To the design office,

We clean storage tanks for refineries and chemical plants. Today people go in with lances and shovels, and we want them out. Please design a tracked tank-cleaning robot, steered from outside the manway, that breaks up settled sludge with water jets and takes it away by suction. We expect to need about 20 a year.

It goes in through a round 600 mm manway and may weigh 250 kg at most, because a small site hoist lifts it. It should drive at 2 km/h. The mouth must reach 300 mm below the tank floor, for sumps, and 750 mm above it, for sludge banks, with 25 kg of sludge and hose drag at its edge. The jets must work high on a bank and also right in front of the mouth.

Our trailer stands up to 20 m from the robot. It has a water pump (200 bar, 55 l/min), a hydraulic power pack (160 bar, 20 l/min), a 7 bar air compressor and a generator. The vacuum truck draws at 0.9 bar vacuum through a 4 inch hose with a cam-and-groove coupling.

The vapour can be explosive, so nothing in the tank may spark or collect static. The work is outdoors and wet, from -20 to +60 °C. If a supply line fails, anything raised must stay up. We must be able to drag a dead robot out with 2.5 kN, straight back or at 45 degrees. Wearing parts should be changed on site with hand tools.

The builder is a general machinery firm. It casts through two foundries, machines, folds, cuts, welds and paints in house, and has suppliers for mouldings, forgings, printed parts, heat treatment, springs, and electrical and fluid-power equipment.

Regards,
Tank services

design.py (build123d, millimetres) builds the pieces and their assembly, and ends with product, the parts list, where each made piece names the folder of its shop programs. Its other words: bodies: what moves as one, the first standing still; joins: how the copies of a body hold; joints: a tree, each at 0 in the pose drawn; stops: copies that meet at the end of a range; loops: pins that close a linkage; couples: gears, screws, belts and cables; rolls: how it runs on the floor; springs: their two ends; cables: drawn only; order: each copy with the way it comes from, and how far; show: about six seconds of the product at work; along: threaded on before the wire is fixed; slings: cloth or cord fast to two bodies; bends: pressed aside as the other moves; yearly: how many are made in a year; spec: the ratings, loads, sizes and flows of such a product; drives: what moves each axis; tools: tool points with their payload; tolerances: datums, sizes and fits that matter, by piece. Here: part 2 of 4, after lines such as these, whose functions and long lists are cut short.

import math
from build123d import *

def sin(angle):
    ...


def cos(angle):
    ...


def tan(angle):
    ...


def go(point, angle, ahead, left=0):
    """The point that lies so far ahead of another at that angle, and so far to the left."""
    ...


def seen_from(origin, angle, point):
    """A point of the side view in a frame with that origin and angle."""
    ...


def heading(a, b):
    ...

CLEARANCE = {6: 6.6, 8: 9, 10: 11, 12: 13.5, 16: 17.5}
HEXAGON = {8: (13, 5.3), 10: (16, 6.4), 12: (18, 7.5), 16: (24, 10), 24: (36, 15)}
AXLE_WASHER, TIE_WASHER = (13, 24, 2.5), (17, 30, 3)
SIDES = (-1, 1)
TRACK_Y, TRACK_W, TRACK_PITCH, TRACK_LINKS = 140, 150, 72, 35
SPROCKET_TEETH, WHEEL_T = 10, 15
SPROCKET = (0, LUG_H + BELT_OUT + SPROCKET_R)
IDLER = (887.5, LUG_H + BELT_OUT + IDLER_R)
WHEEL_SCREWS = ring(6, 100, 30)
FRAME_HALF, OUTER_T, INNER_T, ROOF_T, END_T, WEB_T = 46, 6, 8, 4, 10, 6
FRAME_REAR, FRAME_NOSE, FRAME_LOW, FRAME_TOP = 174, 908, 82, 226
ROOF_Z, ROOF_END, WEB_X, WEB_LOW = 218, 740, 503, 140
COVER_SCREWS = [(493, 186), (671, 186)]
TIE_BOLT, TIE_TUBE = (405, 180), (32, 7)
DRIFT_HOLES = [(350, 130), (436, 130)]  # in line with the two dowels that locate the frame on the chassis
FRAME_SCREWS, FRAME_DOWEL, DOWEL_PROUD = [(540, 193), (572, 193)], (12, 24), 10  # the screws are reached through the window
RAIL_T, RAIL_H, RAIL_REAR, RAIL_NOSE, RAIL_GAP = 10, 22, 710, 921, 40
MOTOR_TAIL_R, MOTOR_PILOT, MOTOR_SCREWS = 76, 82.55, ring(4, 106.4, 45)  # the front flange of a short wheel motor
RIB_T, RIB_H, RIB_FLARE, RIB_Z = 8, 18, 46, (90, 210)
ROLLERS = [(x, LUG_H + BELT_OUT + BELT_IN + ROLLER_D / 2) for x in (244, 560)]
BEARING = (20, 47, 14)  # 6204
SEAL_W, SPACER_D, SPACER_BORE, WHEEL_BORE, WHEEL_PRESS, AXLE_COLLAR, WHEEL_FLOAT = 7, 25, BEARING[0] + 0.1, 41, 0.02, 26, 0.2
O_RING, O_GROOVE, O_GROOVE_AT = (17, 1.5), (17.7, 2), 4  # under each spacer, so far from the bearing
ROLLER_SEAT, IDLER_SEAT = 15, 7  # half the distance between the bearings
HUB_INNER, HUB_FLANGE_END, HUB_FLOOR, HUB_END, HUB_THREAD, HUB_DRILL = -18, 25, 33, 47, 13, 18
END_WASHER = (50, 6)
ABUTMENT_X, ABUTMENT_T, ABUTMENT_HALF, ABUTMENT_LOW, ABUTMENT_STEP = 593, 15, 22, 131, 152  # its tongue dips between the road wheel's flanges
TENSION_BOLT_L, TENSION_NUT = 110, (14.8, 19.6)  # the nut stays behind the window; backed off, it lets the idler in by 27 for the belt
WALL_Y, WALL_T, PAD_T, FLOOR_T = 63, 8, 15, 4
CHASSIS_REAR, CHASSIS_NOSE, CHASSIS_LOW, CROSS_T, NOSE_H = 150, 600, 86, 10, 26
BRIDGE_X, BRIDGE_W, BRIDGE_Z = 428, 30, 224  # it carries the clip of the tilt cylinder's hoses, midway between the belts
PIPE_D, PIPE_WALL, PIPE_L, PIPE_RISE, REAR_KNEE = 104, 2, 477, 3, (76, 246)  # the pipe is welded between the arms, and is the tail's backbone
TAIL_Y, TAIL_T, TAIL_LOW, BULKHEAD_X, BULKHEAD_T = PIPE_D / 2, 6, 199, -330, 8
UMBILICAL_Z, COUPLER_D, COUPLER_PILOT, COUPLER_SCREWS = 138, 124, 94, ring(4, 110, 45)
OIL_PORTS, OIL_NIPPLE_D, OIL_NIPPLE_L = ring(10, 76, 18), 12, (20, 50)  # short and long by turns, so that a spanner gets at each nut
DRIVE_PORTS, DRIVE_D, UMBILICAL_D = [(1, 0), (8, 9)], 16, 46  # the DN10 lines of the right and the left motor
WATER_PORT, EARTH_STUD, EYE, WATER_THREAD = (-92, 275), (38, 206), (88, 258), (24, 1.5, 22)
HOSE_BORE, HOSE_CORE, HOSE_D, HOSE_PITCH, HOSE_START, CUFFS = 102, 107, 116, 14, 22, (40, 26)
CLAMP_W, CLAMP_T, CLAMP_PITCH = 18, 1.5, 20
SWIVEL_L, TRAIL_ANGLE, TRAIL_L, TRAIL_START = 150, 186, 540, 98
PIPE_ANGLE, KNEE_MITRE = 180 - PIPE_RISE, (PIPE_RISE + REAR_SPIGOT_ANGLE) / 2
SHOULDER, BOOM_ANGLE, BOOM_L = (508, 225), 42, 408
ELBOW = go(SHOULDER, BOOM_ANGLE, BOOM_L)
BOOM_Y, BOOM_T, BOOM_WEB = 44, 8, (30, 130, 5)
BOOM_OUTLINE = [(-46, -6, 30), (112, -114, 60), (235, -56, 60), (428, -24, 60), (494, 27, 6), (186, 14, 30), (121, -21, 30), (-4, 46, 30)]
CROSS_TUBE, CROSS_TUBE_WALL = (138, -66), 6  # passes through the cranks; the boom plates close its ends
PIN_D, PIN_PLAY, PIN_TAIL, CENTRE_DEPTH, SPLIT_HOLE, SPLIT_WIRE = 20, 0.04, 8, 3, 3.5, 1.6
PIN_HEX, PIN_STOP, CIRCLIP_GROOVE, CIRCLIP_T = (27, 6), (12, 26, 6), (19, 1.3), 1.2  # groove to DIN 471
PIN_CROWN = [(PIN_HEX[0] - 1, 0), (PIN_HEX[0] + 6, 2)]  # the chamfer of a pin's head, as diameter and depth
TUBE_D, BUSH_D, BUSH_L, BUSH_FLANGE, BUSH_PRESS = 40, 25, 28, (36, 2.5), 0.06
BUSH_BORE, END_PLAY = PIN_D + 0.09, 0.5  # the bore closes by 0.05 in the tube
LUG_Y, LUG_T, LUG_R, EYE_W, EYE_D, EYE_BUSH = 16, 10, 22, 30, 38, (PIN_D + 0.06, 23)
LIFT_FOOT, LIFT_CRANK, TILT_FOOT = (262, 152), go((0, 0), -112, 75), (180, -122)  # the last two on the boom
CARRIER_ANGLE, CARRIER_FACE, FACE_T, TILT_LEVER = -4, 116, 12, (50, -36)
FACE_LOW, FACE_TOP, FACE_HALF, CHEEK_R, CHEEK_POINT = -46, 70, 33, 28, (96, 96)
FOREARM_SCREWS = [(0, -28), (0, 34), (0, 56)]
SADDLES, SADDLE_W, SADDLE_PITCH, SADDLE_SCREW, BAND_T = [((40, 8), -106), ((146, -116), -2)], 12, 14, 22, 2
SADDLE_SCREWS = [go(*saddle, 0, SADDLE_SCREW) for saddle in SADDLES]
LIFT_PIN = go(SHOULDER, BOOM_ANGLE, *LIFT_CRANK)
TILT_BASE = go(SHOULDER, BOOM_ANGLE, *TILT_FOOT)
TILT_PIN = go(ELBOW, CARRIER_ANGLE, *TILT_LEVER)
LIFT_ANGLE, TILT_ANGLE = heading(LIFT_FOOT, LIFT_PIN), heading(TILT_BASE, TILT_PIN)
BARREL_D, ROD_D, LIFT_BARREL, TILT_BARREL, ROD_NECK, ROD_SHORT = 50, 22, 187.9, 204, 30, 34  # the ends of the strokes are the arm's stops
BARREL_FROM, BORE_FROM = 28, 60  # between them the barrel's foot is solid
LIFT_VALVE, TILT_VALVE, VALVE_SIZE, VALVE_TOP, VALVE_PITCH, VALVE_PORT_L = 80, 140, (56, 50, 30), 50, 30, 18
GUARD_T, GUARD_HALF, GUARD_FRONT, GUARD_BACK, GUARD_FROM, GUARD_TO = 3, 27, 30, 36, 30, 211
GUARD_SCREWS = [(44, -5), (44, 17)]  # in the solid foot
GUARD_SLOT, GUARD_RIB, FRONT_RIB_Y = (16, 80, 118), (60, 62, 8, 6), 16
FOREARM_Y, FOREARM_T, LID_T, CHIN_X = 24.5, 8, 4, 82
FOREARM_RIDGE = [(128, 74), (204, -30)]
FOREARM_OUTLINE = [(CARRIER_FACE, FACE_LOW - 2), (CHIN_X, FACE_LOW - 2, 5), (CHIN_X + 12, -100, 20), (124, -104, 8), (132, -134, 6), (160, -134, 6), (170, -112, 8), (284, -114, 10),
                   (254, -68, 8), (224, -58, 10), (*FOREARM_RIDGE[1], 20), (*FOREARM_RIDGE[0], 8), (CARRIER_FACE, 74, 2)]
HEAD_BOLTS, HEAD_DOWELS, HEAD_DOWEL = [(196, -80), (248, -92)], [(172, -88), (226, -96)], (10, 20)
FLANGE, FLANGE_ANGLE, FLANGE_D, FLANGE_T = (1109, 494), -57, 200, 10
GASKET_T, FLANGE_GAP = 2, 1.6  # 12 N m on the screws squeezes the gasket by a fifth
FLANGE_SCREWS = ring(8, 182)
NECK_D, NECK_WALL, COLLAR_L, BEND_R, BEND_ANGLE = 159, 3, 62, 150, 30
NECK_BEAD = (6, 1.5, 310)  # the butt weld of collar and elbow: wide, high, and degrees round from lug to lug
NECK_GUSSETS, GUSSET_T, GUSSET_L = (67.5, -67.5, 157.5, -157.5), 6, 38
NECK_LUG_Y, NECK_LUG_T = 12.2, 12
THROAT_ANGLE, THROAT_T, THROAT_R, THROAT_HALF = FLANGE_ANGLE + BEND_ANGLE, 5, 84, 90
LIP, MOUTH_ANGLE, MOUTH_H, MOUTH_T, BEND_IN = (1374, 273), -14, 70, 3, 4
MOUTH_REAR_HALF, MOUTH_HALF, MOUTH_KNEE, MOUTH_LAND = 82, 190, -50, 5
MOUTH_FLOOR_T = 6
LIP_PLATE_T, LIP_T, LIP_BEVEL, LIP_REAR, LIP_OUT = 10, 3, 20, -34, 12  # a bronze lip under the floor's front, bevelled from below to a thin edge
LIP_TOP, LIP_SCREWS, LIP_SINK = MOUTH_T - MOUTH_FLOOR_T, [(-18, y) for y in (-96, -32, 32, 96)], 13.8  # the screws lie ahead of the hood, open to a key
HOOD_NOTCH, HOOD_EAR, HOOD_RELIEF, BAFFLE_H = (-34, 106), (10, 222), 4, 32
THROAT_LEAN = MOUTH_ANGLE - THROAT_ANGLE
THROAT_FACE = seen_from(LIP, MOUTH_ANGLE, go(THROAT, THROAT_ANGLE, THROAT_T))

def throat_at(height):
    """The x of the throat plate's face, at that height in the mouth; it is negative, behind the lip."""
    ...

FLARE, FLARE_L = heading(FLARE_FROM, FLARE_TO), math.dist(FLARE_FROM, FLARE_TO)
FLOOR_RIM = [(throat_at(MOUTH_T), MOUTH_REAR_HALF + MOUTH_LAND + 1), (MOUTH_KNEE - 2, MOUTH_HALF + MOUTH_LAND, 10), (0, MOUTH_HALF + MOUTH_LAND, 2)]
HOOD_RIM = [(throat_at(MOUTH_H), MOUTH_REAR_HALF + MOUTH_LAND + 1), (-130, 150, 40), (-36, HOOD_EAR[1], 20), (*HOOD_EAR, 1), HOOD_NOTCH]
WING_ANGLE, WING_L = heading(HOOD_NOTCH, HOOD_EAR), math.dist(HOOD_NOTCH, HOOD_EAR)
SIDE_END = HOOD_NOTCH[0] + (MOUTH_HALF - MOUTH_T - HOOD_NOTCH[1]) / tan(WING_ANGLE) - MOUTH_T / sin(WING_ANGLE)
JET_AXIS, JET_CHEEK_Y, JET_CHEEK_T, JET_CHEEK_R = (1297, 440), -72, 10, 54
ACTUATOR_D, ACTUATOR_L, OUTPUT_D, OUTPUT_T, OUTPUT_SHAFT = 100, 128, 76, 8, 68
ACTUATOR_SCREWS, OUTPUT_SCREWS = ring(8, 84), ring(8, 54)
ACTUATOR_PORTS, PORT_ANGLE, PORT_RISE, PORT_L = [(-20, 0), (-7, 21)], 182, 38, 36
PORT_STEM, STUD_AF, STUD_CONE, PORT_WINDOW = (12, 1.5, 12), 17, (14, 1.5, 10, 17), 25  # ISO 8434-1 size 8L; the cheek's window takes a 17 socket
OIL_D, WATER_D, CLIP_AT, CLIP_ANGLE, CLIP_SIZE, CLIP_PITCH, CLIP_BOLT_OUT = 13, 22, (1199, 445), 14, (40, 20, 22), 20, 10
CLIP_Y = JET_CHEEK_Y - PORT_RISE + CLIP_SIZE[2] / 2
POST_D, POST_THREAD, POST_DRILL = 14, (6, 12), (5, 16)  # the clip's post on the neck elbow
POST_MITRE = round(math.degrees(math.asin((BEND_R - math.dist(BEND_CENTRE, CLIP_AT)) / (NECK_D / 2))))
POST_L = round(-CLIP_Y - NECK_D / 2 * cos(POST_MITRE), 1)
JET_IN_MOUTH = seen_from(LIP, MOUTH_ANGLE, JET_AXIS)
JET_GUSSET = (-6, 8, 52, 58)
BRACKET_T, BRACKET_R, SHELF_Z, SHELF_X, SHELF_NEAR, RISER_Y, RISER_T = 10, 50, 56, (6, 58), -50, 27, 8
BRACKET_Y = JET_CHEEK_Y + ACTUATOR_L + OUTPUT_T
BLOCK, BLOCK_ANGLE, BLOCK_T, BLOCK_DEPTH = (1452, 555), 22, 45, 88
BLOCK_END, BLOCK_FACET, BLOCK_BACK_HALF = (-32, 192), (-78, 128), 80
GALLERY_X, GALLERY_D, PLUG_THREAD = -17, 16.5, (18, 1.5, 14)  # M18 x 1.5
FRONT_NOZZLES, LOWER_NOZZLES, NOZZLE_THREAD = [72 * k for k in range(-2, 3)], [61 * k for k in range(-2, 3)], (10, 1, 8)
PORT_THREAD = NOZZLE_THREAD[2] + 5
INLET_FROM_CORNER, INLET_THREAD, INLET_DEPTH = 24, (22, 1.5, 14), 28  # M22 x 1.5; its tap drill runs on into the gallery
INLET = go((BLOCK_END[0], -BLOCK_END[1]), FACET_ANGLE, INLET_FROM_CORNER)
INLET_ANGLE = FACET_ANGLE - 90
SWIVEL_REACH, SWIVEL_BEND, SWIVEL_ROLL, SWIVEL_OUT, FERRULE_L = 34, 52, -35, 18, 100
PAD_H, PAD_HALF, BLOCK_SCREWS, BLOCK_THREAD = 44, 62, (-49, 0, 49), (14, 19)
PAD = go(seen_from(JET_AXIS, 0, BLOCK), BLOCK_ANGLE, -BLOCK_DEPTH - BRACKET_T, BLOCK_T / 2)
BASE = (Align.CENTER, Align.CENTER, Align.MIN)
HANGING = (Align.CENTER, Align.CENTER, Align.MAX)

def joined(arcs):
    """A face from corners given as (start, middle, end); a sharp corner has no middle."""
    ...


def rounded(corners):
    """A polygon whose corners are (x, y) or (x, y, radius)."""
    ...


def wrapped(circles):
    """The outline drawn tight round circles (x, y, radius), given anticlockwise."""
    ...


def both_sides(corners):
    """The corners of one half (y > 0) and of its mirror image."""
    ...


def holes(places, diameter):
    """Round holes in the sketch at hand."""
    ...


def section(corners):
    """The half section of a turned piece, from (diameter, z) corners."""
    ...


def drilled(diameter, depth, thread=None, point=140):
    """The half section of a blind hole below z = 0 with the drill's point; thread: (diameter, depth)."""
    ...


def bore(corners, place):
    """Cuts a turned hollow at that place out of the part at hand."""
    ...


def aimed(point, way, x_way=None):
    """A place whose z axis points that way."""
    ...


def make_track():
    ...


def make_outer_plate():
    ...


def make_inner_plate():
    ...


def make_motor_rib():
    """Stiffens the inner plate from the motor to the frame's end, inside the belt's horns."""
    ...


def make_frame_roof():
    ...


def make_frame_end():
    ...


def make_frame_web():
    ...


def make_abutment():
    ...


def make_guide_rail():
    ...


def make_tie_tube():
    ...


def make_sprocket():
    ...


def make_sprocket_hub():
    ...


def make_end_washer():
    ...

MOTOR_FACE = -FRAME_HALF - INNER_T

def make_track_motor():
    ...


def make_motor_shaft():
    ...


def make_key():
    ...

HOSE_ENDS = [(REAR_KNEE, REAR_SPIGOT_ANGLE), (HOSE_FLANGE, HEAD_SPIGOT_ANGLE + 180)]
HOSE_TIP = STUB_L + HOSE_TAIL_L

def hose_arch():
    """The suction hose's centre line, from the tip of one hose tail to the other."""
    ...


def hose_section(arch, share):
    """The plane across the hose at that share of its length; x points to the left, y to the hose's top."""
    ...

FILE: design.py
def make_suction_hose():
    before, after = (2 * round((HOSE_TIP - HOSE_START - cuff) / HOSE_PITCH) for cuff in CUFFS)  # half ribs on each hose tail
    arch = hose_arch()
    halves = 2 * round(arch.length / HOSE_PITCH)
    planes = [hose_section(arch, k / halves) for k in range(halves + 1)]
    planes = [planes[0].offset(k * HOSE_PITCH / 2) for k in range(-before, 0)] + planes + [planes[-1].offset((k + 1) * HOSE_PITCH / 2) for k in range(after)]
    ends = [planes[0].offset(-CUFFS[0]), planes[-1].offset(CUFFS[1])]
    rings = [Wire.make_circle((HOSE_D if k % 2 else HOSE_CORE) / 2, plane) for k, plane in enumerate(planes)]
    cuffs = [Wire.make_circle(HOSE_CORE / 2, plane) for plane in ends]
    skin = [Shell.make_loft(wires).face() for wires in [[cuffs[0], rings[0]], *(rings[k:k + 3] for k in range(0, len(rings) - 2, 2)), [rings[-1], cuffs[1]]]]
    with BuildPart() as hose:
        add(Solid(Shell(skin + [Face(wire) for wire in cuffs])).fix())
        add(Solid.make_loft([Wire.make_circle(HOSE_BORE / 2, plane) for plane in (ends[0].offset(-1), *planes[::2], ends[1].offset(1))], ruled=True), mode=Mode.SUBTRACT)
    return hose.part


def make_trailing_hose():
    core, roots = HOSE_CORE / 2, range(TRAIL_L % HOSE_PITCH + 3 * HOSE_PITCH, TRAIL_L, HOSE_PITCH)
    ribs = [((core, z), (HOSE_D / 2, z + HOSE_PITCH / 2), (core, z + HOSE_PITCH)) for z in roots]
    with BuildPart() as hose:
        revolve(Plane.XZ * joined([(p, None, p) for p in ((HOSE_BORE / 2, TRAIL_L), (HOSE_BORE / 2, 0), (core, 0))] + ribs), Axis.Z)
    return hose.part


def make_hose_wrap():
    with BuildPart() as wrap:
        with BuildLine():
            Helix(105, 420, HOSE_D / 2 + 0.3)
        with BuildSketch(Plane.XZ):
            with Locations((HOSE_D / 2 + 0.3, 0)):
                Rectangle(1.2, 56, align=(Align.CENTER, Align.MIN))
        sweep(is_frenet=True)
    return wrap.part


def make_hose_clamp():
    with BuildPart() as clamp:
        Cylinder(HOSE_CORE / 2 + CLAMP_T, CLAMP_W)
        with Locations((HOSE_CORE / 2 + 7, 0, 0)):
            with Locations((0, -14, 0), (0, 14, 0)):
                Cylinder(8, CLAMP_W)
            Cylinder(4, 56, rotation=(90, 0, 0))
            with Locations((0, 26, 0)):
                Cylinder(6.5, 8, rotation=(90, 0, 0))
        Cylinder(HOSE_CORE / 2 - 0.1, CLAMP_W, mode=Mode.SUBTRACT)
    return clamp.part


def make_multi_coupler():
    """The robot's half, along z from the bulkhead's rear face; ten oil nipples reach forward through the plate."""
    with BuildPart() as coupler:
        revolve(section([(0, -BULKHEAD_T), (COUPLER_PILOT, -BULKHEAD_T), (COUPLER_PILOT, 0), (COUPLER_D, 0), (COUPLER_D, 8), (92, 8), (92, 50), (0, 50)]), Axis.Z)
        for n, (x, y) in enumerate(OIL_PORTS):
            with Locations((x, y, -BULKHEAD_T)):
                Cylinder((DRIVE_D if n in sum(DRIVE_PORTS, ()) else OIL_NIPPLE_D) / 2, OIL_NIPPLE_L[n % 2], align=HANGING)
        with Locations(*COUPLER_SCREWS):
            Hole(CLEARANCE[8] / 2)
    return coupler.part


def make_umbilical():
    """The other half with its locking ring, and the first length of the sheathed hoses."""
    with BuildPart() as umbilical:
        revolve(section([(92, 24), (COUPLER_D - 4, 24), (COUPLER_D, 28), (COUPLER_D, 120), (110, 150), (64, 185), (UMBILICAL_D + 6, 190), (UMBILICAL_D + 6, 250), (UMBILICAL_D, 252),
                         (UMBILICAL_D, 860), (0, 860), (0, 50), (92, 50)]), Axis.Z)
    return umbilical.part


def make_water_coupling():
    with BuildPart() as coupling:
        revolve(section([(0, -BULKHEAD_T - 30), (20, -BULKHEAD_T - 30), (20, -WATER_THREAD[2]), (WATER_THREAD[0], -WATER_THREAD[2]), (WATER_THREAD[0], 0),
                         (26, 0), (26, 24), (22, 26), (22, 30), (26, 32), (26, 40), (22, 44), (0, 44)]), Axis.Z)
        with BuildSketch():
            RegularPolygon(16, 6, major_radius=False)
        extrude(amount=12)
        Hole(6)
    return coupling.part


# ---------------------------------------------------------------- boom and carrier
def make_boom_plate():
    with BuildPart() as plate:
        with BuildSketch():
            add(rounded(BOOM_OUTLINE))
            holes([(0, 0)], TUBE_D + 0.2)
            holes([(BOOM_L, 0)], PIN_D)
        extrude(amount=BOOM_T / 2, both=True)
    return plate.part


def make_boom_crank():
    """Its underside is hollow, and clears the chassis' nose with the boom down."""
    with BuildPart() as crank:
        with BuildSketch() as outline:
            add(wrapped([(0, 0, 32), (*LIFT_CRANK, LUG_R), (*CROSS_TUBE, 32)]))
            add(wrapped([(*CROSS_TUBE, 32), (*TILT_FOOT, LUG_R)]))
            fillet(outline.vertices().sort_by_distance((*go(CROSS_TUBE, -110, 34), 0))[0], 60)
            holes([(0, 0), CROSS_TUBE], TUBE_D + 0.2)
            holes([LIFT_CRANK, TILT_FOOT], PIN_D)
            holes([(60, -45)], 44)
        extrude(amount=LUG_T / 2, both=True)
    return crank.part


def make_cross_tube():
    with BuildPart() as tube:
        with BuildSketch():
            Circle(TUBE_D / 2)
            Circle(TUBE_D / 2 - CROSS_TUBE_WALL, mode=Mode.SUBTRACT)
        extrude(amount=BOOM_Y, both=True)
    return tube.part


def make_boom_web():
    with BuildPart() as web:
        with BuildSketch():
            Rectangle(BOOM_WEB[1], 2 * BOOM_Y, align=(Align.MIN, Align.CENTER))
        extrude(amount=BOOM_WEB[2] / 2, both=True)
    return web.part


def pivot_tube(half):
    with BuildPart() as tube:
        end = [(TUBE_D, half - 1), (TUBE_D - 2, half), (BUSH_D + 1, half), (BUSH_D, half - 0.5)]
        revolve(section([(d, -z) for d, z in reversed(end)] + end), Axis.Z)
        with Locations(aimed((0, 0, 0), (1, 0, 0))):  # for the grease nipple
            Cylinder(3, TUBE_D, align=BASE, mode=Mode.SUBTRACT)
    return tube.part


SHOULDER_HALF, ELBOW_HALF = (inside - END_PLAY - BUSH_FLANGE[1] for inside in (WALL_Y, BOOM_Y))


def make_shoulder_tube():
    return pivot_tube(SHOULDER_HALF)


def make_elbow_tube():
    return pivot_tube(ELBOW_HALF)


def make_pivot_bush():
    seat, inside = BUSH_D + BUSH_PRESS, BUSH_BORE
    with BuildPart() as bush:
        revolve(section([(inside, -BUSH_L), (seat - 1, -BUSH_L), (seat, 1 - BUSH_L), (seat, 0), (BUSH_FLANGE[0], 0), (BUSH_FLANGE[0], BUSH_FLANGE[1]), (inside + 1, BUSH_FLANGE[1]), (inside, BUSH_FLANGE[1] - 0.5)]), Axis.Z)
    return bush.part


def split_at(half):
    """Where a pivot pin's cross hole lies, past its grip."""
    return half + SPLIT_HOLE / 2 + 0.5


def headed_pin(half, tip, groove=()):
    """Turned from hexagon bar; a flat of the head lies against a welded stop, so that only the bushes turn."""
    shank, end = PIN_D - PIN_PLAY, -half - PIN_HEX[1]
    with BuildPart() as pin:
        with BuildSketch(Plane.XY.offset(-half)):
            RegularPolygon(PIN_HEX[0] / 2, 6, major_radius=False)
        extrude(amount=-PIN_HEX[1])
        revolve(section([(0, end), *[(d, end + depth) for d, depth in PIN_CROWN], (PIN_CROWN[1][0], -half), (0, -half)]), Axis.Z, mode=Mode.INTERSECT)
        revolve(section([(0, -half), (shank, -half), *groove, (shank, tip - 1), (shank - 2, tip), (2 * CENTRE_DEPTH * tan(30), tip), (0, tip - CENTRE_DEPTH)]), Axis.Z)
    return pin.part


def pivot_pin(half):
    with BuildPart() as pin:
        add(headed_pin(half, half + PIN_TAIL))
        with Locations((0, 0, split_at(half))):
            Cylinder(SPLIT_HOLE / 2, 2 * PIN_D, rotation=(0, 90, 0), mode=Mode.SUBTRACT)
    return pin.part


SHOULDER_GRIP, ELBOW_GRIP, LUG_GRIP = WALL_Y + WALL_T, BOOM_Y + BOOM_T, LUG_Y + LUG_T
GROOVE_AT = LUG_GRIP + 0.6


def make_shoulder_pin():
    return pivot_pin(SHOULDER_GRIP)


def make_elbow_pin():
    return pivot_pin(ELBOW_GRIP)


def make_pin_stop():
    with BuildPart() as stop:
        with BuildSketch():
            RectangleRounded(*PIN_STOP[:2], 2)
        extrude(amount=PIN_STOP[2] / 2, both=True)
    return stop.part


def make_split_pin():
    leg = [(14, 14), (10.5, 0.85), (-10.2, 0.85), (-12.2, 3), (-16, 3)]
    with BuildPart() as pin:
        with BuildLine() as wire:
            FilletPolyline(*both_sides(leg), radius=1)
        with BuildSketch(Plane(wire.wire() @ 0, z_dir=wire.wire() % 0)):
            Circle(SPLIT_WIRE / 2)
        sweep()
    return pin.part


def make_cylinder_pin():
    shank, (root, width) = PIN_D - PIN_PLAY, CIRCLIP_GROOVE
    return headed_pin(LUG_GRIP, GROOVE_AT + 6, [(shank, GROOVE_AT), (root, GROOVE_AT), (root, GROOVE_AT + width), (shank, GROOVE_AT + width)])


def make_circlip():
    with BuildPart() as clip:
        with BuildSketch():
            with Locations((-0.6, 0)):
                Circle(11.5)
            with Locations((11.2, -3.4), (11.2, 3.4)):
                Circle(2.2)
            holes([(0, 0)], CIRCLIP_GROOVE[0])
            holes([(11.4, -3.4), (11.4, 3.4)], 2)
            Rectangle(16, 2, align=(Align.MIN, Align.CENTER), mode=Mode.SUBTRACT)
        extrude(amount=CIRCLIP_T)
    return clip.part


def make_grease_nipple():
    with BuildPart() as nipple:
        revolve(section([(0, -5.5), (6, -5.5), (6, 3), (4.5, 4), (4.5, 7), (6.5, 8.5), (6.5, 10), (4, 12), (0, 12)]), Axis.Z)
        with BuildSketch():
            RegularPolygon(3.5, 6, major_radius=False)
        extrude(amount=3)
    return nipple.part


def eye_holes(nipple):
    """Cuts the seat of the bush, and the grease way at that angle, out of the eye at hand."""
    bore([(0, -EYE_W), (EYE_BUSH[1], -EYE_W), (EYE_BUSH[1], EYE_W), (0, EYE_W)], Pos())
    bore([(0, 0), (6, 0), (6, EYE_D), (0, EYE_D)], eye_nipple(nipple, 0))


def eye_nipple(angle, reach=EYE_D / 2):
    return aimed((*go((0, 0), angle, reach), 0), (cos(angle), sin(angle), 0), (0, 0, 1))


# on the lift cylinder's barrel and rod, then the tilt cylinder's, from the cylinder's axis
EYE_NIPPLES = (90, 0, -150, -90)
LIFT_PORTS = [aimed((LIFT_VALVE + side * VALVE_PITCH / 2, VALVE_TOP, 0), (0, 1, 0)) for side in SIDES]
TILT_PORTS = [aimed((TILT_VALVE - VALVE_SIZE[0] / 2, VALVE_TOP - 11, -side * VALVE_PITCH / 2), (-1, 0, 0)) for side in SIDES]


def barrel(length, valve, ports, nipple):
    """A cylinder's barrel along x from its eye, with the counterbalance valve on its +y side."""
    feeds = (BORE_FROM + 8, length - 18)
    with BuildPart() as part:
        Cylinder(EYE_D / 2, EYE_W)
        Box(BARREL_FROM + 4, 28, EYE_W - 4, align=(Align.MIN, Align.CENTER, Align.CENTER))
        eye_holes(nipple)
        with BuildSketch(Plane.YZ.offset(BARREL_FROM)):
            Circle(BARREL_D / 2)
        extrude(amount=length - BARREL_FROM)
        with Locations((valve, VALVE_TOP, 0)):
            Box(VALVE_SIZE[0], VALVE_SIZE[2], VALVE_SIZE[1], align=(Align.CENTER, Align.MAX, Align.CENTER))
        with Locations(*ports):
            Cylinder(7, VALVE_PORT_L, align=BASE)
        # feed pipes to both ends
        with BuildSketch(Plane.YZ.offset(feeds[0])):
            with Locations((31, 0)):
                Circle(5)
        extrude(amount=feeds[1] - feeds[0])
        with Locations(*[aimed((x, 0, 0), (0, 1, 0)) for x in feeds]):
            Cylinder(8, 38, align=BASE)
        with BuildSketch(Plane.YZ.offset(length)):
            Circle(ROD_D / 2 + 0.03)
        extrude(amount=BORE_FROM - length, mode=Mode.SUBTRACT)
    return part.part


def rod(length, nipple):
    """A cylinder's rod along -x from its eye."""
    with BuildPart() as part:
        Cylinder(EYE_D / 2, EYE_W)
        with BuildSketch(Plane.YZ):
            Circle(ROD_D / 2)
        extrude(amount=-length)
        with BuildSketch(Plane.YZ):
            Circle(14)
        extrude(amount=-ROD_NECK)
        eye_holes(nipple)
    return part.part


def make_lift_cylinder():
    return barrel(LIFT_BARREL, LIFT_VALVE, LIFT_PORTS, EYE_NIPPLES[0])


def make_lift_rod():
    return rod(LIFT_BARREL - ROD_SHORT, EYE_NIPPLES[1])


def make_tilt_cylinder():
    """Its foot is a square block, tapped for the guard behind the end of the bore."""
    with BuildPart() as cylinder:
        add(barrel(TILT_BARREL, TILT_VALVE, TILT_PORTS, EYE_NIPPLES[2]))
        with BuildSketch(Plane.YZ.offset(BARREL_FROM)):
            RectangleRounded(BARREL_D + 1, 2 * GUARD_HALF, 4)
        extrude(amount=BORE_FROM - BARREL_FROM - 2)
        with Locations(*[aimed((x, y, side * GUARD_HALF), (0, 0, side)) for x, y in GUARD_SCREWS for side in SIDES]):
            Cylinder(4, 12, align=HANGING, mode=Mode.SUBTRACT)
    return cylinder.part


def make_tilt_rod():
    return rod(TILT_BARREL - ROD_SHORT, EYE_NIPPLES[3])


def guard_slot():
    width, knee, tip = GUARD_SLOT
    return rounded(both_sides([(0, width / 2), (knee, width / 2, 60), (tip, 2, 1.5)]))


def make_cylinder_guard():
    """A channel along x with its web on z = 0 and its flanges up."""
    outer, high = GUARD_HALF + GUARD_T, GUARD_FRONT + GUARD_BACK
    with BuildPart() as guard:
        with BuildSketch(Plane.YZ.offset(GUARD_FROM)):
            add(rounded([(-outer, high), (-outer, 0, BEND_IN + GUARD_T), (outer, 0, BEND_IN + GUARD_T), (outer, high),
                         (GUARD_HALF, high), (GUARD_HALF, GUARD_T, BEND_IN), (-GUARD_HALF, GUARD_T, BEND_IN), (-GUARD_HALF, high)]))
        extrude(amount=GUARD_TO - GUARD_FROM)
        extrude(guard_slot(), amount=GUARD_T, mode=Mode.SUBTRACT)
        with Locations(*[(x, 0, GUARD_FRONT + y) for x, y in GUARD_SCREWS]):
            Cylinder(CLEARANCE[8] / 2, 2 * outer, rotation=(90, 0, 0), mode=Mode.SUBTRACT)
    return guard.part


def make_guard_rib():
    _, length, high, thick = GUARD_RIB
    with BuildPart() as rib:
        with BuildSketch():
            add(rounded([(0, 0), (length, 0), (length - 12, high, 4), (0, high, 2)]))
        extrude(amount=thick / 2, both=True)
    return rib.part


def make_carrier_cheek():
    """Carries the elbow's tube and the rod's pin. The jet's oil hoses run between it and the boom plate."""
    back = CARRIER_FACE - FACE_T
    with BuildPart() as cheek:
        with BuildSketch():
            add(wrapped([(0, 0, CHEEK_R), (*TILT_LEVER, LUG_R - 1), (back, FACE_LOW + 4, 0), (back, CHEEK_R, 0)]))
            add(rounded([(20, 0), (back, 0), (back, FACE_TOP - 4), (*CHEEK_POINT, 4)]))
            holes([(0, 0)], TUBE_D + 0.2)
            holes([TILT_LEVER], PIN_D)
            holes(SADDLE_SCREWS[:1], 6)
        extrude(amount=LUG_T / 2, both=True)
    return cheek.part


def make_carrier_face():
    with BuildPart() as face:
        with BuildSketch():
            add(rounded([(-FACE_HALF, FACE_LOW), (FACE_HALF, FACE_LOW), (FACE_HALF, FACE_TOP), (-FACE_HALF, FACE_TOP)]))
            holes(FOREARM_SCREWS, CLEARANCE[12])
        extrude(amount=FACE_T / 2, both=True)
    return face.part


# ---------------------------------------------------------------- forearm
def make_forearm_side():
    with BuildPart() as side:
        with BuildSketch():
            add(rounded(FOREARM_OUTLINE))
            holes(HEAD_BOLTS, CLEARANCE[12])
            holes(HEAD_DOWELS, HEAD_DOWEL[0])
            holes(SADDLE_SCREWS[1:], 6)
        extrude(amount=FOREARM_T / 2, both=True)
    return side.part


def make_forearm_back():
    with BuildPart() as back:
        with BuildSketch():
            add(rounded([(-FOREARM_Y, -86), (FOREARM_Y, -86), (FOREARM_Y, FACE_TOP), (-FOREARM_Y, FACE_TOP)]))
            holes(FOREARM_SCREWS, 12)
        extrude(amount=FACE_T / 2, both=True)
    return back.part


def make_forearm_lid():
    with BuildPart() as lid:
        with BuildSketch():
            Rectangle(math.dist(*FOREARM_RIDGE) - 22, 2 * FOREARM_Y, align=(Align.MIN, Align.CENTER))
        extrude(amount=LID_T / 2, both=True)
    return lid.part


def make_hose_saddle():
    """Lies on z = 0 and presses two hoses, which run along x, on to the plate; its tab points to +y."""
    inner, outer = SADDLE_PITCH / 2 + OIL_D / 2, SADDLE_PITCH / 2 + OIL_D / 2 + BAND_T
    with BuildPart() as saddle:
        with BuildSketch(Plane.YZ):
            add(rounded([(-inner, 0), (-inner, OIL_D, OIL_D / 2), (inner, OIL_D, OIL_D / 2), (inner, 0), (SADDLE_SCREW + 7, 0), (SADDLE_SCREW + 7, BAND_T), (outer, BAND_T),
                         (outer, OIL_D + BAND_T, OIL_D / 2 + BAND_T), (-outer, OIL_D + BAND_T, OIL_D / 2 + BAND_T), (-outer, 0)]))
        extrude(amount=SADDLE_W / 2, both=True)
        with Locations((0, SADDLE_SCREW)):
            Hole(CLEARANCE[6] / 2)
    return saddle.part


# ---------------------------------------------------------------- suction head
def make_hose_flange():
    with BuildPart() as flange:
        with BuildSketch():
            Circle(FLANGE_D / 2)
            holes([(0, 0)], PIPE_D - 2 * PIPE_WALL)
            holes(FLANGE_SCREWS, CLEARANCE[8])
        extrude(amount=FLANGE_T / 2, both=True)
    return flange.part


def make_flange_gasket():
    with BuildPart() as gasket:
        with BuildSketch():
            Circle(FLANGE_D / 2)
            holes([(0, 0)], NECK_D - 2 * NECK_WALL)
            holes(FLANGE_SCREWS, CLEARANCE[8])
        extrude(amount=GASKET_T / 2, both=True)
    return gasket.part


def make_head_flange():
    with BuildPart() as flange:
        with BuildSketch():
            Circle(FLANGE_D / 2)
            holes([(0, 0)], NECK_D - 2 * NECK_WALL)
            holes(FLANGE_SCREWS, 8)
        extrude(amount=FLANGE_T / 2, both=True)
    return flange.part


def make_neck_collar():
    with BuildPart() as collar:
        with BuildSketch():
            Circle(NECK_D / 2)
            Circle(NECK_D / 2 - NECK_WALL, mode=Mode.SUBTRACT)
        extrude(amount=COLLAR_L - FLANGE_T)
    return collar.part


def make_neck_elbow():
    """Starts along z and bends toward +x."""
    wide, high, arc = NECK_BEAD
    skin = NECK_D / 2
    with BuildPart() as elbow:
        with BuildSketch():
            Circle(NECK_D / 2)
            Circle(NECK_D / 2 - NECK_WALL, mode=Mode.SUBTRACT)
        revolve(axis=Axis((BEND_R, 0, 0), (0, 1, 0)), revolution_arc=BEND_ANGLE)
        bead = joined([((skin - 1.5, 0.3), (skin + high, wide / 2), (skin - 1.5, wide))])
        revolve(Rot(0, 0, -arc / 2) * (Plane.XZ * bead), Axis.Z, arc)
    return elbow.part


def make_neck_gusset():
    wide = (FLANGE_D - NECK_D) / 2 - 2
    with BuildPart() as gusset:
        with BuildSketch():
            add(rounded([(4, 0), (wide, 0), (wide, 6), (5, GUSSET_L), (0, GUSSET_L), (0, 4)]))
        extrude(amount=GUSSET_T / 2, both=True)
    return gusset.part


NECK_BOLTS, NECK_DOWELS = ([seen_from(FLANGE, FLANGE_ANGLE, go(ELBOW, CARRIER_ANGLE, *p)) for p in places] for places in (HEAD_BOLTS, HEAD_DOWELS))


def make_neck_lug():  # x along the neck from the flange's joint face
    skin = -math.sqrt((NECK_D / 2) ** 2 - NECK_LUG_Y ** 2)
    (x1, y1), (x2, y2), (x3, y3) = *NECK_BOLTS, NECK_DOWELS[0]
    with BuildPart() as lug:
        with BuildSketch():
            add(rounded([(FLANGE_T, skin - 4), (FLANGE_T, -104), (x1 - 19, y1 + 10, 14), (x3 - 16, y3 - 14, 12), (x3 + 11, y3 - 15, 12), (x2 + 20, y2 - 12, 16),
                         (x2 + 16, skin), (FLANGE_T + 4, skin)]))
            holes(NECK_BOLTS, 12)
            holes(NECK_DOWELS, HEAD_DOWEL[0])
        extrude(amount=NECK_LUG_T / 2, both=True)
    return lug.part


def make_throat_plate():
    """x points up the plate from the neck's axis."""
    low, high = ((w - THROAT_FACE[1]) / cos(THROAT_LEAN) for w in (MOUTH_T + 1, MOUTH_H - MOUTH_T - 1))
    with BuildPart() as plate:
        with BuildSketch():
            Circle(THROAT_R)
            add(rounded(both_sides([(low - MOUTH_FLOOR_T - 4, THROAT_HALF, 4), (high + 12, THROAT_HALF, 6)])))
        extrude(amount=THROAT_T / 2, both=True)
        with BuildSketch():
            Circle(NECK_D / 2 - NECK_WALL)
            with Locations(((low + high) / 2, 0)):
                Rectangle(high - low, NECK_D, mode=Mode.INTERSECT)
        extrude(amount=THROAT_T / 2, both=True, mode=Mode.SUBTRACT)
    return plate.part


def floor_outline():
    return rounded(both_sides(FLOOR_RIM))


def make_mouth_floor():
    """Its top face is z = 0."""
    with BuildPart() as floor:
        extrude(floor_outline(), amount=-MOUTH_FLOOR_T)
        with Locations(*LIP_SCREWS):
            CounterSinkHole(CLEARANCE[6] / 2, LIP_SINK / 2, counter_sink_angle=90)
    return floor.part


def make_mouth_lip():
    """Its top face is z = 0, against the floor's underside."""
    half = MOUTH_HALF + MOUTH_LAND
    with BuildPart() as lip:
        with BuildSketch():
            add(rounded(both_sides([(LIP_REAR, half, 2), (LIP_OUT, half, 2)])))
            holes(LIP_SCREWS, 6)
        extrude(amount=-LIP_PLATE_T)
        split(bisect_by=Plane((LIP_OUT, 0, -LIP_T), z_dir=(-sin(LIP_BEVEL), 0, cos(LIP_BEVEL))))
    return lip.part


def hood_outline(front):
    """The hood in the flat, with the tab for the baffle reaching to front, and a relief at each end of the bend."""
    x, y = HOOD_NOTCH
    relief = x - BEND_IN - MOUTH_T - 3
    return rounded(both_sides([*HOOD_RIM, (relief, y, 1.9), (relief, y - HOOD_RELIEF, 1.9), (front, y - HOOD_RELIEF)]))


def make_mouth_hood():
    x, half, top = HOOD_NOTCH[0], HOOD_NOTCH[1] - HOOD_RELIEF, MOUTH_T / 2
    root = x - BEND_IN - MOUTH_T
    with BuildPart() as hood:
        extrude(hood_outline(root), amount=top, both=True)
        with BuildSketch(Plane.XZ):
            add(rounded([(root, top), (x, top, BEND_IN + MOUTH_T), (x, top - BAFFLE_H), (x - MOUTH_T, top - BAFFLE_H), (x - MOUTH_T, -top, BEND_IN), (root, -top)]))
        extrude(amount=half, both=True)
    return hood.part


SIDE_H, SIDE_SHORT = MOUTH_H - 2 * MOUTH_T, SIDE_END - MOUTH_KNEE
SIDE_SLANT = SIDE_H * tan(THROAT_LEAN) / cos(FLARE)


def make_left_mouth_side():
    """x along the flare from the throat, y up, the outer face on z = 0."""
    knee = (FLARE_L, 0)
    with BuildPart() as side:
        with BuildSketch(Plane.XZ):
            add(rounded([(0, 0), (*knee, BEND_IN + MOUTH_T), go(knee, FLARE, SIDE_SHORT), go(knee, FLARE, SIDE_SHORT, MOUTH_T), (FLARE_L - MOUTH_T * tan(FLARE / 2), MOUTH_T, BEND_IN), (0, MOUTH_T)]))
        extrude(amount=-SIDE_H)
        extrude(rounded([(0, 0), (SIDE_SLANT, SIDE_H), (0, SIDE_H)]), amount=MOUTH_T, mode=Mode.SUBTRACT)
    return side.part


def make_right_mouth_side():
    left = make_left_mouth_side()
    with BuildPart() as side:
        add(left)
        mirror(about=Plane.XY, mode=Mode.REPLACE)
    return side.part


def make_mouth_wing():
    foot = (MOUTH_HALF + MOUTH_LAND - 1 - HOOD_NOTCH[1]) / sin(WING_ANGLE)
    with BuildPart() as wing:
        with BuildSketch():
            add(rounded([(1, SIDE_H), (1, SIDE_H - 4), (44, SIDE_H - 26, 60), (foot - 14, 0), (foot, 0), (foot, 22, 8), (WING_L - 2, SIDE_H - 12, 4), (WING_L - 2, SIDE_H)]))
        extrude(amount=MOUTH_T / 2, both=True)
    return wing.part

def make_actuator_cheek():
    """In the mouth's directions, about the swing axis."""
    low, touch = MOUTH_H - JET_IN_MOUTH[1], MOUTH_H + 40
    ports = [go((0, 0), -MOUTH_ANGLE, *p) for p in ACTUATOR_PORTS]
    with BuildPart() as cheek:
        with BuildSketch():
            add(wrapped([(0, 0, JET_CHEEK_R), (throat_at(touch) - JET_IN_MOUTH[0], touch - JET_IN_MOUTH[1], 0), (throat_at(MOUTH_H) - JET_IN_MOUTH[0], low, 0), (JET_CHEEK_R, low, 0)]))
            add(wrapped([(*p, PORT_WINDOW / 2) for p in ports]), mode=Mode.SUBTRACT)
            holes([go((0, 0), -MOUTH_ANGLE, *p) for p in ACTUATOR_SCREWS], CLEARANCE[8])
        extrude(amount=JET_CHEEK_T / 2, both=True)
    return cheek.part


def make_cheek_gusset():
    _, thick, wide, high = JET_GUSSET
    with BuildPart() as gusset:
        with BuildSketch():
            add(rounded([(6, 0), (wide, 0), (wide, 6), (7, high), (0, high), (0, 6)]))
        extrude(amount=thick / 2, both=True)
    return gusset.part


# ---------------------------------------------------------------- jet block
def make_rotary_actuator():
    """Along -z from its mounting face."""
    with BuildPart() as case:
        revolve(section([(0, 0), (ACTUATOR_D - 2, 0), (ACTUATOR_D, -1), (ACTUATOR_D, 2 - ACTUATOR_L), (ACTUATOR_D - 4, -ACTUATOR_L),
                         (OUTPUT_SHAFT + 0.2, -ACTUATOR_L), (OUTPUT_SHAFT + 0.2, 30 - ACTUATOR_L), (0, 30 - ACTUATOR_L)]), Axis.Z)
        with Locations(*ACTUATOR_SCREWS):
            Cylinder(4, 16, align=HANGING, mode=Mode.SUBTRACT)
        with Locations(*ACTUATOR_PORTS):
            Cylinder(PORT_STEM[0] / 2, PORT_STEM[2] + 2, align=HANGING, mode=Mode.SUBTRACT)
    return case.part


def make_actuator_shaft():
    """Along -z from its flange's face."""
    with BuildPart() as shaft:
        revolve(section([(0, 0), (OUTPUT_D, 0), (OUTPUT_D, 0.5 - OUTPUT_T), (OUTPUT_SHAFT, 0.5 - OUTPUT_T), (OUTPUT_SHAFT, -OUTPUT_T - 29.8), (0, -OUTPUT_T - 29.8)]), Axis.Z)
        with Locations(*OUTPUT_SCREWS):
            Cylinder(4, 14, align=HANGING, mode=Mode.SUBTRACT)
    return shaft.part


def make_port_stud():
    """Its collar seals on the actuator's face, z = 0, inside the cheek's window."""
    (stem_d, _, stem_l), (cone_d, _, cone_from, top) = PORT_STEM, STUD_CONE
    with BuildPart() as stud:
        revolve(section([(0, -stem_l), (stem_d, -stem_l), (stem_d, 0), (STUD_AF - 0.1, 0), (STUD_AF - 0.1, 2), (cone_d, 2), (cone_d, top), (0, top)]), Axis.Z)
        with BuildSketch(Plane.XY.offset(2)):
            RegularPolygon(STUD_AF / 2, 6, major_radius=False)
        extrude(amount=cone_from - 4)
        Hole(3)
    return stud.part


def make_port_elbow():
    """A hose end: its swivel nut stands above the cheek, and its crimped sleeve points along x."""
    cone_d, _, nut_from, cone_top = STUD_CONE
    with BuildPart() as elbow:
        with BuildSketch(Plane.XY.offset(nut_from)):
            RegularPolygon(STUD_AF / 2, 6, major_radius=False)
        extrude(amount=15)
        Cylinder(cone_d / 2, cone_top, align=BASE, mode=Mode.SUBTRACT)
        with BuildLine():
            FilletPolyline((0, 0, nut_from + 14), (0, 0, PORT_RISE), (14, 0, PORT_RISE), radius=10)
        with BuildSketch(Plane.XY.offset(nut_from + 14)):
            Circle(4)
        sweep()
        with BuildSketch(Plane.YZ.offset(12).shift_origin((12, 0, PORT_RISE))):
            Circle(8)
        extrude(amount=PORT_L - 12)
    return elbow.part


def make_hose_clip():
    """Stands on z = 0; two hoses pass through it along y, and one bolt closes it and holds it on its post."""
    length, width, high = CLIP_SIZE
    with BuildPart() as clip:
        with BuildSketch(Plane.XZ):
            add(rounded([(-length / 2, 0), (length / 2, 0), (length / 2, high, 9), (-length / 2, high, 9)]))
            holes([(side * CLIP_PITCH / 2, high / 2) for side in SIDES], OIL_D)
        extrude(amount=width / 2, both=True)
        with BuildSketch(Plane.XY.offset(high)):
            Circle(8)
        extrude(amount=1.6)
        with BuildSketch(Plane.XY.offset(high)):
            RegularPolygon(5, 6, major_radius=False)
        extrude(amount=5.6)
        Cylinder(POST_THREAD[0] / 2, CLIP_BOLT_OUT, align=HANGING)
    return clip.part


def make_clip_post():
    """Its foot is sawn to the slope of the neck."""
    with BuildPart() as post:
        with Locations((0, 0, POST_L)):
            Cylinder(POST_D / 2, POST_L + POST_D, align=HANGING)
        split(bisect_by=Plane((0, 0, 0), z_dir=(-sin(POST_MITRE), 0, cos(POST_MITRE))))
        bore(drilled(*POST_DRILL, POST_THREAD), Pos(0, 0, POST_L))
    return post.part


def make_bracket_leg():
    with BuildPart() as leg:
        with BuildSketch():
            add(wrapped([(0, 0, BRACKET_R), (SHELF_X[1], SHELF_Z, 0), (SHELF_X[0], SHELF_Z, 0)]))
            holes(OUTPUT_SCREWS, CLEARANCE[8])
        extrude(amount=BRACKET_T / 2, both=True)
    return leg.part


def make_bracket_shelf():
    with BuildPart() as shelf:
        with BuildSketch():
            add(rounded([(SHELF_X[0], SHELF_NEAR, 6), (SHELF_X[1], SHELF_NEAR, 6), (SHELF_X[1], BRACKET_Y + BRACKET_T), (SHELF_X[0], BRACKET_Y + BRACKET_T)]))
        extrude(amount=BRACKET_T / 2, both=True)
    return shelf.part


def make_bracket_riser():
    foot = SHELF_Z + BRACKET_T
    with BuildPart() as riser:
        with BuildSketch():
            add(rounded([(SHELF_X[0] + 4, foot), (SHELF_X[1] - 2, foot), go(PAD, BLOCK_ANGLE, 0, 4 - PAD_H / 2), go(PAD, BLOCK_ANGLE, 0, PAD_H / 2 - 3), (SHELF_X[0] + 2, foot + 34, 20)]))
        extrude(amount=RISER_T / 2, both=True)
    return riser.part


def make_bracket_pad():
    with BuildPart() as pad:
        with BuildSketch():
            RectangleRounded(PAD_H, 2 * PAD_HALF, 6)
            holes([(0, y) for y in BLOCK_SCREWS], CLEARANCE[10])
        extrude(amount=BRACKET_T / 2, both=True)
    return pad.part


def block_outline():
    return rounded(both_sides([(0, BLOCK_END[1], 3), (*BLOCK_END, 6), (*BLOCK_FACET, 40), (-BLOCK_DEPTH, BLOCK_BACK_HALF, 60)]))


def make_jet_block():
    """x toward the front face, z up from the underside; a gallery from end to end feeds both rows of nozzles."""
    middle = BLOCK_T / 2
    with BuildPart() as block:
        extrude(block_outline(), amount=BLOCK_T)
        with Locations((GALLERY_X, 0, middle)):
            Cylinder(GALLERY_D / 2, 2 * BLOCK_END[1], rotation=(90, 0, 0), mode=Mode.SUBTRACT)
        with Locations(*[aimed((GALLERY_X, side * BLOCK_END[1], middle), (0, side, 0)) for side in SIDES]):
            Cylinder(PLUG_THREAD[0] / 2, PLUG_THREAD[2], align=HANGING, mode=Mode.SUBTRACT)
        for y in FRONT_NOZZLES:
            bore(drilled(9, -GALLERY_X, (NOZZLE_THREAD[0], PORT_THREAD)), aimed((0, y, middle), (1, 0, 0)))
        for y in LOWER_NOZZLES:
            bore(drilled(9, middle, (NOZZLE_THREAD[0], PORT_THREAD)), aimed((GALLERY_X, y, 0), (0, 0, -1)))
        inlet = aimed((*INLET, middle), (-cos(INLET_ANGLE), -sin(INLET_ANGLE), 0))
        bore(drilled(INLET_THREAD[0] - INLET_THREAD[1], INLET_DEPTH, (INLET_THREAD[0], INLET_THREAD[2]), point=118), inlet)
        for y in BLOCK_SCREWS:
            bore(drilled(8.5, BLOCK_THREAD[1], (10, BLOCK_THREAD[0])), aimed((-BLOCK_DEPTH, y, middle), (-1, 0, 0)))
    return block.part


def nozzle(length):
    with BuildPart() as part:
        revolve(section([(0, -NOZZLE_THREAD[2]), (NOZZLE_THREAD[0], -NOZZLE_THREAD[2]), (NOZZLE_THREAD[0], 0), (15, 0), (15, 9), (11, 10), (11, length - 1), (9, length), (0, length)]), Axis.Z)
        with BuildSketch(Plane.XY.offset(11)):
            RegularPolygon(7, 6, major_radius=False)
        extrude(amount=10)
        bore([(0, -NOZZLE_THREAD[2]), (5, -NOZZLE_THREAD[2]), (5, length - 5), (0.8, length - 2), (0.8, length), (0, length)], Pos())
    return part.part


def make_nozzle():
    return nozzle(24)


def make_long_nozzle():
    return nozzle(42)


def make_gallery_plug():
    with BuildPart() as plug:
        Cylinder(PLUG_THREAD[0] / 2, 10, align=HANGING)
        with BuildSketch():
            RegularPolygon(4, 6, major_radius=False)
        extrude(amount=-5, mode=Mode.SUBTRACT)
    return plug.part


SWIVEL_OUTLET = Pos(0, 0, SWIVEL_REACH) * Rot(0, SWIVEL_BEND, 0)


def make_water_swivel():
    with BuildPart() as swivel:
        revolve(section([(0, -12), (INLET_THREAD[0], -12), (INLET_THREAD[0], 0), (32, 0), (32, 20), (27, 22), (27, SWIVEL_REACH), (0, SWIVEL_REACH)]), Axis.Z)
        with Locations(SWIVEL_OUTLET):
            Sphere(14)
            Cylinder(12, SWIVEL_OUT, align=BASE)
            Cylinder(INLET_THREAD[0] / 2, SWIVEL_OUT + 12, align=BASE)
            Cylinder(6, SWIVEL_OUT + 12, align=BASE, mode=Mode.SUBTRACT)
        with Locations((0, 0, -12)):
            Cylinder(6.5, SWIVEL_REACH + 15, align=BASE, mode=Mode.SUBTRACT)
    return swivel.part


def make_hose_ferrule():
    with BuildPart() as ferrule:
        revolve(section([(0, 0), (25, 0), (25, 20), (27, 21), (27, 38), (25, 39), (25, 44), (30, 46), (30, FERRULE_L), (0, FERRULE_L)]), Axis.Z)
        with BuildSketch(Plane.XY.offset(21)):
            RegularPolygon(15, 6, major_radius=False)
        extrude(amount=16)
        Cylinder(INLET_THREAD[0] / 2, 12, align=BASE, mode=Mode.SUBTRACT)
        Cylinder(6, FERRULE_L, align=BASE, mode=Mode.SUBTRACT)
    return ferrule.part


# ---------------------------------------------------------------- standard parts
def hex_bolt(d, length):
    flats, high = HEXAGON[d]
    with BuildPart() as bolt:
        with BuildSketch():
            RegularPolygon(flats / 2, 6, major_radius=False)
        extrude(amount=high)
        revolve(section([(0, 0), (flats * 1.2, 0), (flats * 1.2, high - flats * 0.06), (flats, high), (0, high)]), Axis.Z, mode=Mode.INTERSECT)
        Cylinder(d / 2, length, align=HANGING)
    return bolt.part


def cap_screw(d, length):
    head, socket = {8: (13, 6), 10: (16, 8), 12: (18, 10)}[d]
    with BuildPart() as screw:
        revolve(section([(0, -length), (d, -length), (d, 0), (head, 0), (head, 0.9 * d), (head - 0.2 * d, d), (0, d)]), Axis.Z)
        with BuildSketch(Plane.XY.offset(d)):
            RegularPolygon(socket / 2, 6, major_radius=False)
        extrude(amount=-0.55 * d, mode=Mode.SUBTRACT)
    return screw.part


def make_clip_screw():
    with BuildPart() as screw:
        revolve(section([(0, -10), (6, -10), (6, 0), (10.5, 0), (10.5, 0.5), (9.5, 1.3), (4.8, 3.3), (0, 3.3)]), Axis.Z)
        with BuildSketch(Plane.XY.offset(3.3)):
            RegularPolygon(2, 6, major_radius=False)
        extrude(amount=-2, mode=Mode.SUBTRACT)
    return screw.part


def countersunk_screw(d, length):
    head, socket = {6: (13.4, 4), 10: (22.4, 6)}[d]
    with BuildPart() as screw:
        revolve(section([(0, -length), (d, -length), (d, (d - head) / 2), (head, 0), (0, 0)]), Axis.Z)
        with BuildSketch():
            RegularPolygon(socket / 2, 6, major_radius=False)
        extrude(amount=-0.44 * d, mode=Mode.SUBTRACT)
    return screw.part


def hex_nut(d, high):
    with BuildPart() as nut:
        with BuildSketch():
            RegularPolygon(HEXAGON[d][0] / 2, 6, major_radius=False)
            Circle(d / 2, mode=Mode.SUBTRACT)
        extrude(amount=high)
    return nut.part


def make_tension_nut():
    hexagon, high = TENSION_NUT
    with BuildPart() as nut:
        add(hex_nut(16, hexagon))
        revolve(section([(16, hexagon), (22.6, hexagon), (22.6, high - 2), (19.2, high), (16, high)]), Axis.Z)
    return nut.part


def dowel(d, length):
    with BuildPart() as pin:
        Cylinder(d / 2, length, align=BASE)
        chamfer(pin.edges().filter_by(GeomType.CIRCLE), d / 10)
    return pin.part


def make_o_ring():
    with BuildPart() as o_ring:
        Torus(sum(O_RING) / 2, O_RING[1] / 2)
    return o_ring.part


def plain_ring(inside, outside, high):
    with BuildPart() as part:
        Cylinder(outside / 2, high, align=BASE)
        Cylinder(inside / 2, high, align=BASE, mode=Mode.SUBTRACT)
    return part.part


def make_lip_seal():
    """The outer lip wipes the dirt off; the room between the lips and the labyrinth outside it are packed with grease."""
    with BuildPart() as seal:
        revolve(section([(BEARING[1], 0), (BEARING[1], SEAL_W), (SPACER_D, SEAL_W), (SPACER_D, SEAL_W - 0.6), (SPACER_D + 3, 5), (SPACER_D, 3),
                         (SPACER_D, 2), (SPACER_D + 5, 2), (SPACER_D + 8, 5), (43, 5), (43, 0)]), Axis.Z)
    return seal.part


# ---------------------------------------------------------------- places
def xyz(point, y=0):
    return (point[0], y, point[1])


def way(angle):
    return (cos(angle), 0, sin(angle))


def upright(point, y=0, angle=0):
    """A piece drawn in the side view, turned by that angle; its z points to the right side (-y)."""
    return aimed(xyz(point, y), (0, -1, 0), way(angle))


def level(point, angle=0, y=0):
    """A piece whose x points that way in the side view, with its y across the robot."""
    return aimed(xyz(point, y), way(angle + 90), way(angle))


def axial(point, angle, y=0):
    """A piece whose z points that way in the side view."""
    return aimed(xyz(point, y), way(angle), way(angle + 90))


def across(point, y, side, angle=0):
    """A piece whose z points across the robot, to that side."""
    return aimed(xyz(point, y), (0, side, 0), way(angle))


def crosswise(point, y=0, angle=0, side=1):
    """A cross plate: its x points across the robot to that side, its y up."""
    return aimed(xyz(point, y), Vector(way(angle)) * side, (0, side, 0))


def in_track(side, point, out, facing=1):
    """A place so far outward of a track's middle, with z outward (facing 1) or inward."""
    return across(point, side * (TRACK_Y + out), side * facing)


def each(places, shape):
    return [place * shape for place in places]


def on_boom(ahead, left=0):
    return go(SHOULDER, BOOM_ANGLE, ahead, left)


def on_carrier(ahead, up=0):
    return go(ELBOW, CARRIER_ANGLE, ahead, up)


WHEELS = [(side, place, ROLLER_SEAT) for side in SIDES for place in ROLLERS] + [(side, IDLER, IDLER_SEAT) for side in SIDES]
OUTER_FACE = FRAME_HALF + OUTER_T
MOUTH = level(LIP, MOUTH_ANGLE)
NECK = axial(FLANGE, FLANGE_ANGLE)
CLIP = upright(CLIP_AT, CLIP_Y, CLIP_ANGLE + 90)
BRIDGE_CLIP = Pos(BRIDGE_X, 0, BRIDGE_Z + CROSS_T) * Rot(0, 0, -90)
SADDLE_PLACES = [upright(on_carrier(*point), -face, CARRIER_ANGLE + angle) for (point, angle), face in zip(SADDLES, (LUG_Y + LUG_T, FOREARM_Y + FOREARM_T))]
JET = level(BLOCK, BLOCK_ANGLE)
ACTUATOR = upright(JET_AXIS, JET_CHEEK_Y)
OUTPUT = across(JET_AXIS, BRACKET_Y, 1)
GUARD = level(go(TILT_BASE, TILT_ANGLE, 0, -GUARD_FRONT), TILT_ANGLE)
LIFT, TILT = upright(LIFT_FOOT, 0, LIFT_ANGLE), upright(TILT_BASE, 0, TILT_ANGLE)
BULKHEAD_REAR = BULKHEAD_X - BULKHEAD_T
COUPLER = axial((BULKHEAD_REAR, UMBILICAL_Z), 180)
PIPE_END = go(REAR_KNEE, PIPE_ANGLE, PIPE_L)
TRAIL = aimed(xyz(go(PIPE_END, PIPE_ANGLE, SWIVEL_L)), way(TRAIL_ANGLE), way(TRAIL_ANGLE - 90))
SPIGOTS = [axial(*end) for end in HOSE_ENDS]
# two at the rear, one at the head with its bolt on the left, two on the trailing hose
CLAMPS = [place * Pos(0, 0, start + CLAMP_PITCH * (k + 0.5)) * Rot(0, 0, turn)
          for place, start, count, turn in ((SPIGOTS[0], HOSE_START, 2, 0), (SPIGOTS[1], HOSE_START, 1, -90), (TRAIL, TRAIL_START, 2, 120)) for k in range(count)]
WATER_SWIVEL = JET * aimed((*INLET, BLOCK_T / 2), (-cos(INLET_ANGLE), -sin(INLET_ANGLE), 0), (0, 0, -1)) * Rot(0, 0, SWIVEL_ROLL)
FERRULE = WATER_SWIVEL * SWIVEL_OUTLET * Pos(0, 0, SWIVEL_OUT)
PORT_ELBOWS = [ACTUATOR * Pos(*p) * Rot(0, 0, PORT_ANGLE) for p in ACTUATOR_PORTS]
WEB_ANGLE = heading(BOOM_OUTLINE[5], BOOM_OUTLINE[4])
RIDGE_ANGLE = heading(*FOREARM_RIDGE)
# each pin, its half grip, and the way to the stop beside its head
PIVOT_PINS = [(SHOULDER, SHOULDER_GRIP, 180), (ELBOW, ELBOW_GRIP, -123)]
CYLINDER_PINS = [(LIFT_FOOT, LUG_GRIP, 180), (LIFT_PIN, LUG_GRIP, heading(LIFT_PIN, SHOULDER)), (TILT_BASE, LUG_GRIP, heading(TILT_BASE, on_boom(*CROSS_TUBE))), (TILT_PIN, LUG_GRIP, 20)]
EYES = [LIFT, upright(LIFT_PIN, 0, LIFT_ANGLE), TILT, upright(TILT_PIN, 0, TILT_ANGLE)]
TUBES = [(SHOULDER, 150), (ELBOW, 140)]  # and the ways of their grease nipples
NIPPLES = [axial(go(p, a, TUBE_D / 2), a) for p, a in TUBES] + [eye * eye_nipple(a) for eye, a in zip(EYES, EYE_NIPPLES)]

if __name__ == "__main__":
    assembly = Compound(children=[
        *each([upright((0, 0), s * TRACK_Y) for s in SIDES], make_track()),  # Track
        *each([upright((0, 0), s * (TRACK_Y + FRAME_HALF + OUTER_T / 2)) for s in SIDES], make_outer_plate()),  # Outer plate
        *each([upright((0, 0), s * (TRACK_Y - FRAME_HALF - INNER_T / 2)) for s in SIDES], make_inner_plate()),  # Inner plate
        *each([aimed((0, s * (TRACK_Y - FRAME_HALF), z), (0, 0, s), (1, 0, 0)) for s in SIDES for z in RIB_Z], make_motor_rib()),  # Motor rib
        *each([Pos(FRAME_REAR, s * TRACK_Y, ROOF_Z + ROOF_T / 2) for s in SIDES], make_frame_roof()),  # Frame roof
        *each([crosswise((FRAME_REAR - END_T / 2, 0), s * TRACK_Y, side=s) for s in SIDES], make_frame_end()),  # Frame end
        *each([crosswise((WEB_X + WEB_T / 2, WEB_LOW), s * TRACK_Y) for s in SIDES], make_frame_web()),  # Frame web
        *each([crosswise((ABUTMENT_X + ABUTMENT_T / 2, 0), s * TRACK_Y, side=s) for s in SIDES], make_abutment()),  # Abutment
        *each([upright((0, IDLER[1] + up * (RAIL_GAP + RAIL_H) / 2), s * (TRACK_Y + out * (FRAME_HALF - RAIL_T / 2))) for s in SIDES for out in SIDES for up in SIDES], make_guide_rail()),  # Guide rail
        *each([in_track(s, TIE_BOLT, 0) for s in SIDES], make_tie_tube()),  # Tie tube
        *each([in_track(s, TIE_BOLT, OUTER_FACE) for s in SIDES], plain_ring(*TIE_WASHER)),  # Tie washer
        *each([in_track(s, TIE_BOLT, OUTER_FACE + TIE_WASHER[2]) for s in SIDES], hex_bolt(16, 140)),  # Tie bolt
        *each([in_track(s, p, -FRAME_HALF) for s in SIDES for p in FRAME_SCREWS], cap_screw(12, 25)),  # Frame screw, thread lock
        *each([in_track(s, p, MOTOR_FACE + DOWEL_PROUD, -1) for s in SIDES for p in DRIFT_HOLES], dowel(*FRAME_DOWEL)),  # Frame dowel
        *each([in_track(s, p, OUTER_FACE) for s in SIDES for p in COVER_SCREWS], hex_bolt(10, 12)),  # Window bolt
        *each([in_track(s, SPROCKET, MOTOR_FACE) for s in SIDES], make_track_motor()),  # Track motor
        *each([in_track(s, SPROCKET, 0) for s in SIDES], make_motor_shaft()),  # Motor shaft
        *each([in_track(s, SPROCKET, 0) for s in SIDES], make_key()),  # Key
        *each([in_track(s, SPROCKET, -FRAME_HALF) * Pos(*p) for s in SIDES for p in MOTOR_SCREWS], cap_screw(12, 25)),  # Motor screw, thread lock
        *each([in_track(s, SPROCKET, 0) for s in SIDES], make_sprocket_hub()),  # Sprocket hub
        *each([in_track(s, SPROCKET, 0) for s in SIDES], make_sprocket()),  # Sprocket
        *each([in_track(s, wheel, -WHEEL_T / 2, -1) * Pos(*p) for wheel in (SPROCKET, IDLER) for s in SIDES for p in WHEEL_SCREWS], cap_screw(10, 25)),  # Wheel screw
        *each([in_track(s, SPROCKET, HUB_FLOOR + END_WASHER[1] / 2) for s in SIDES], make_end_washer()),  # End washer
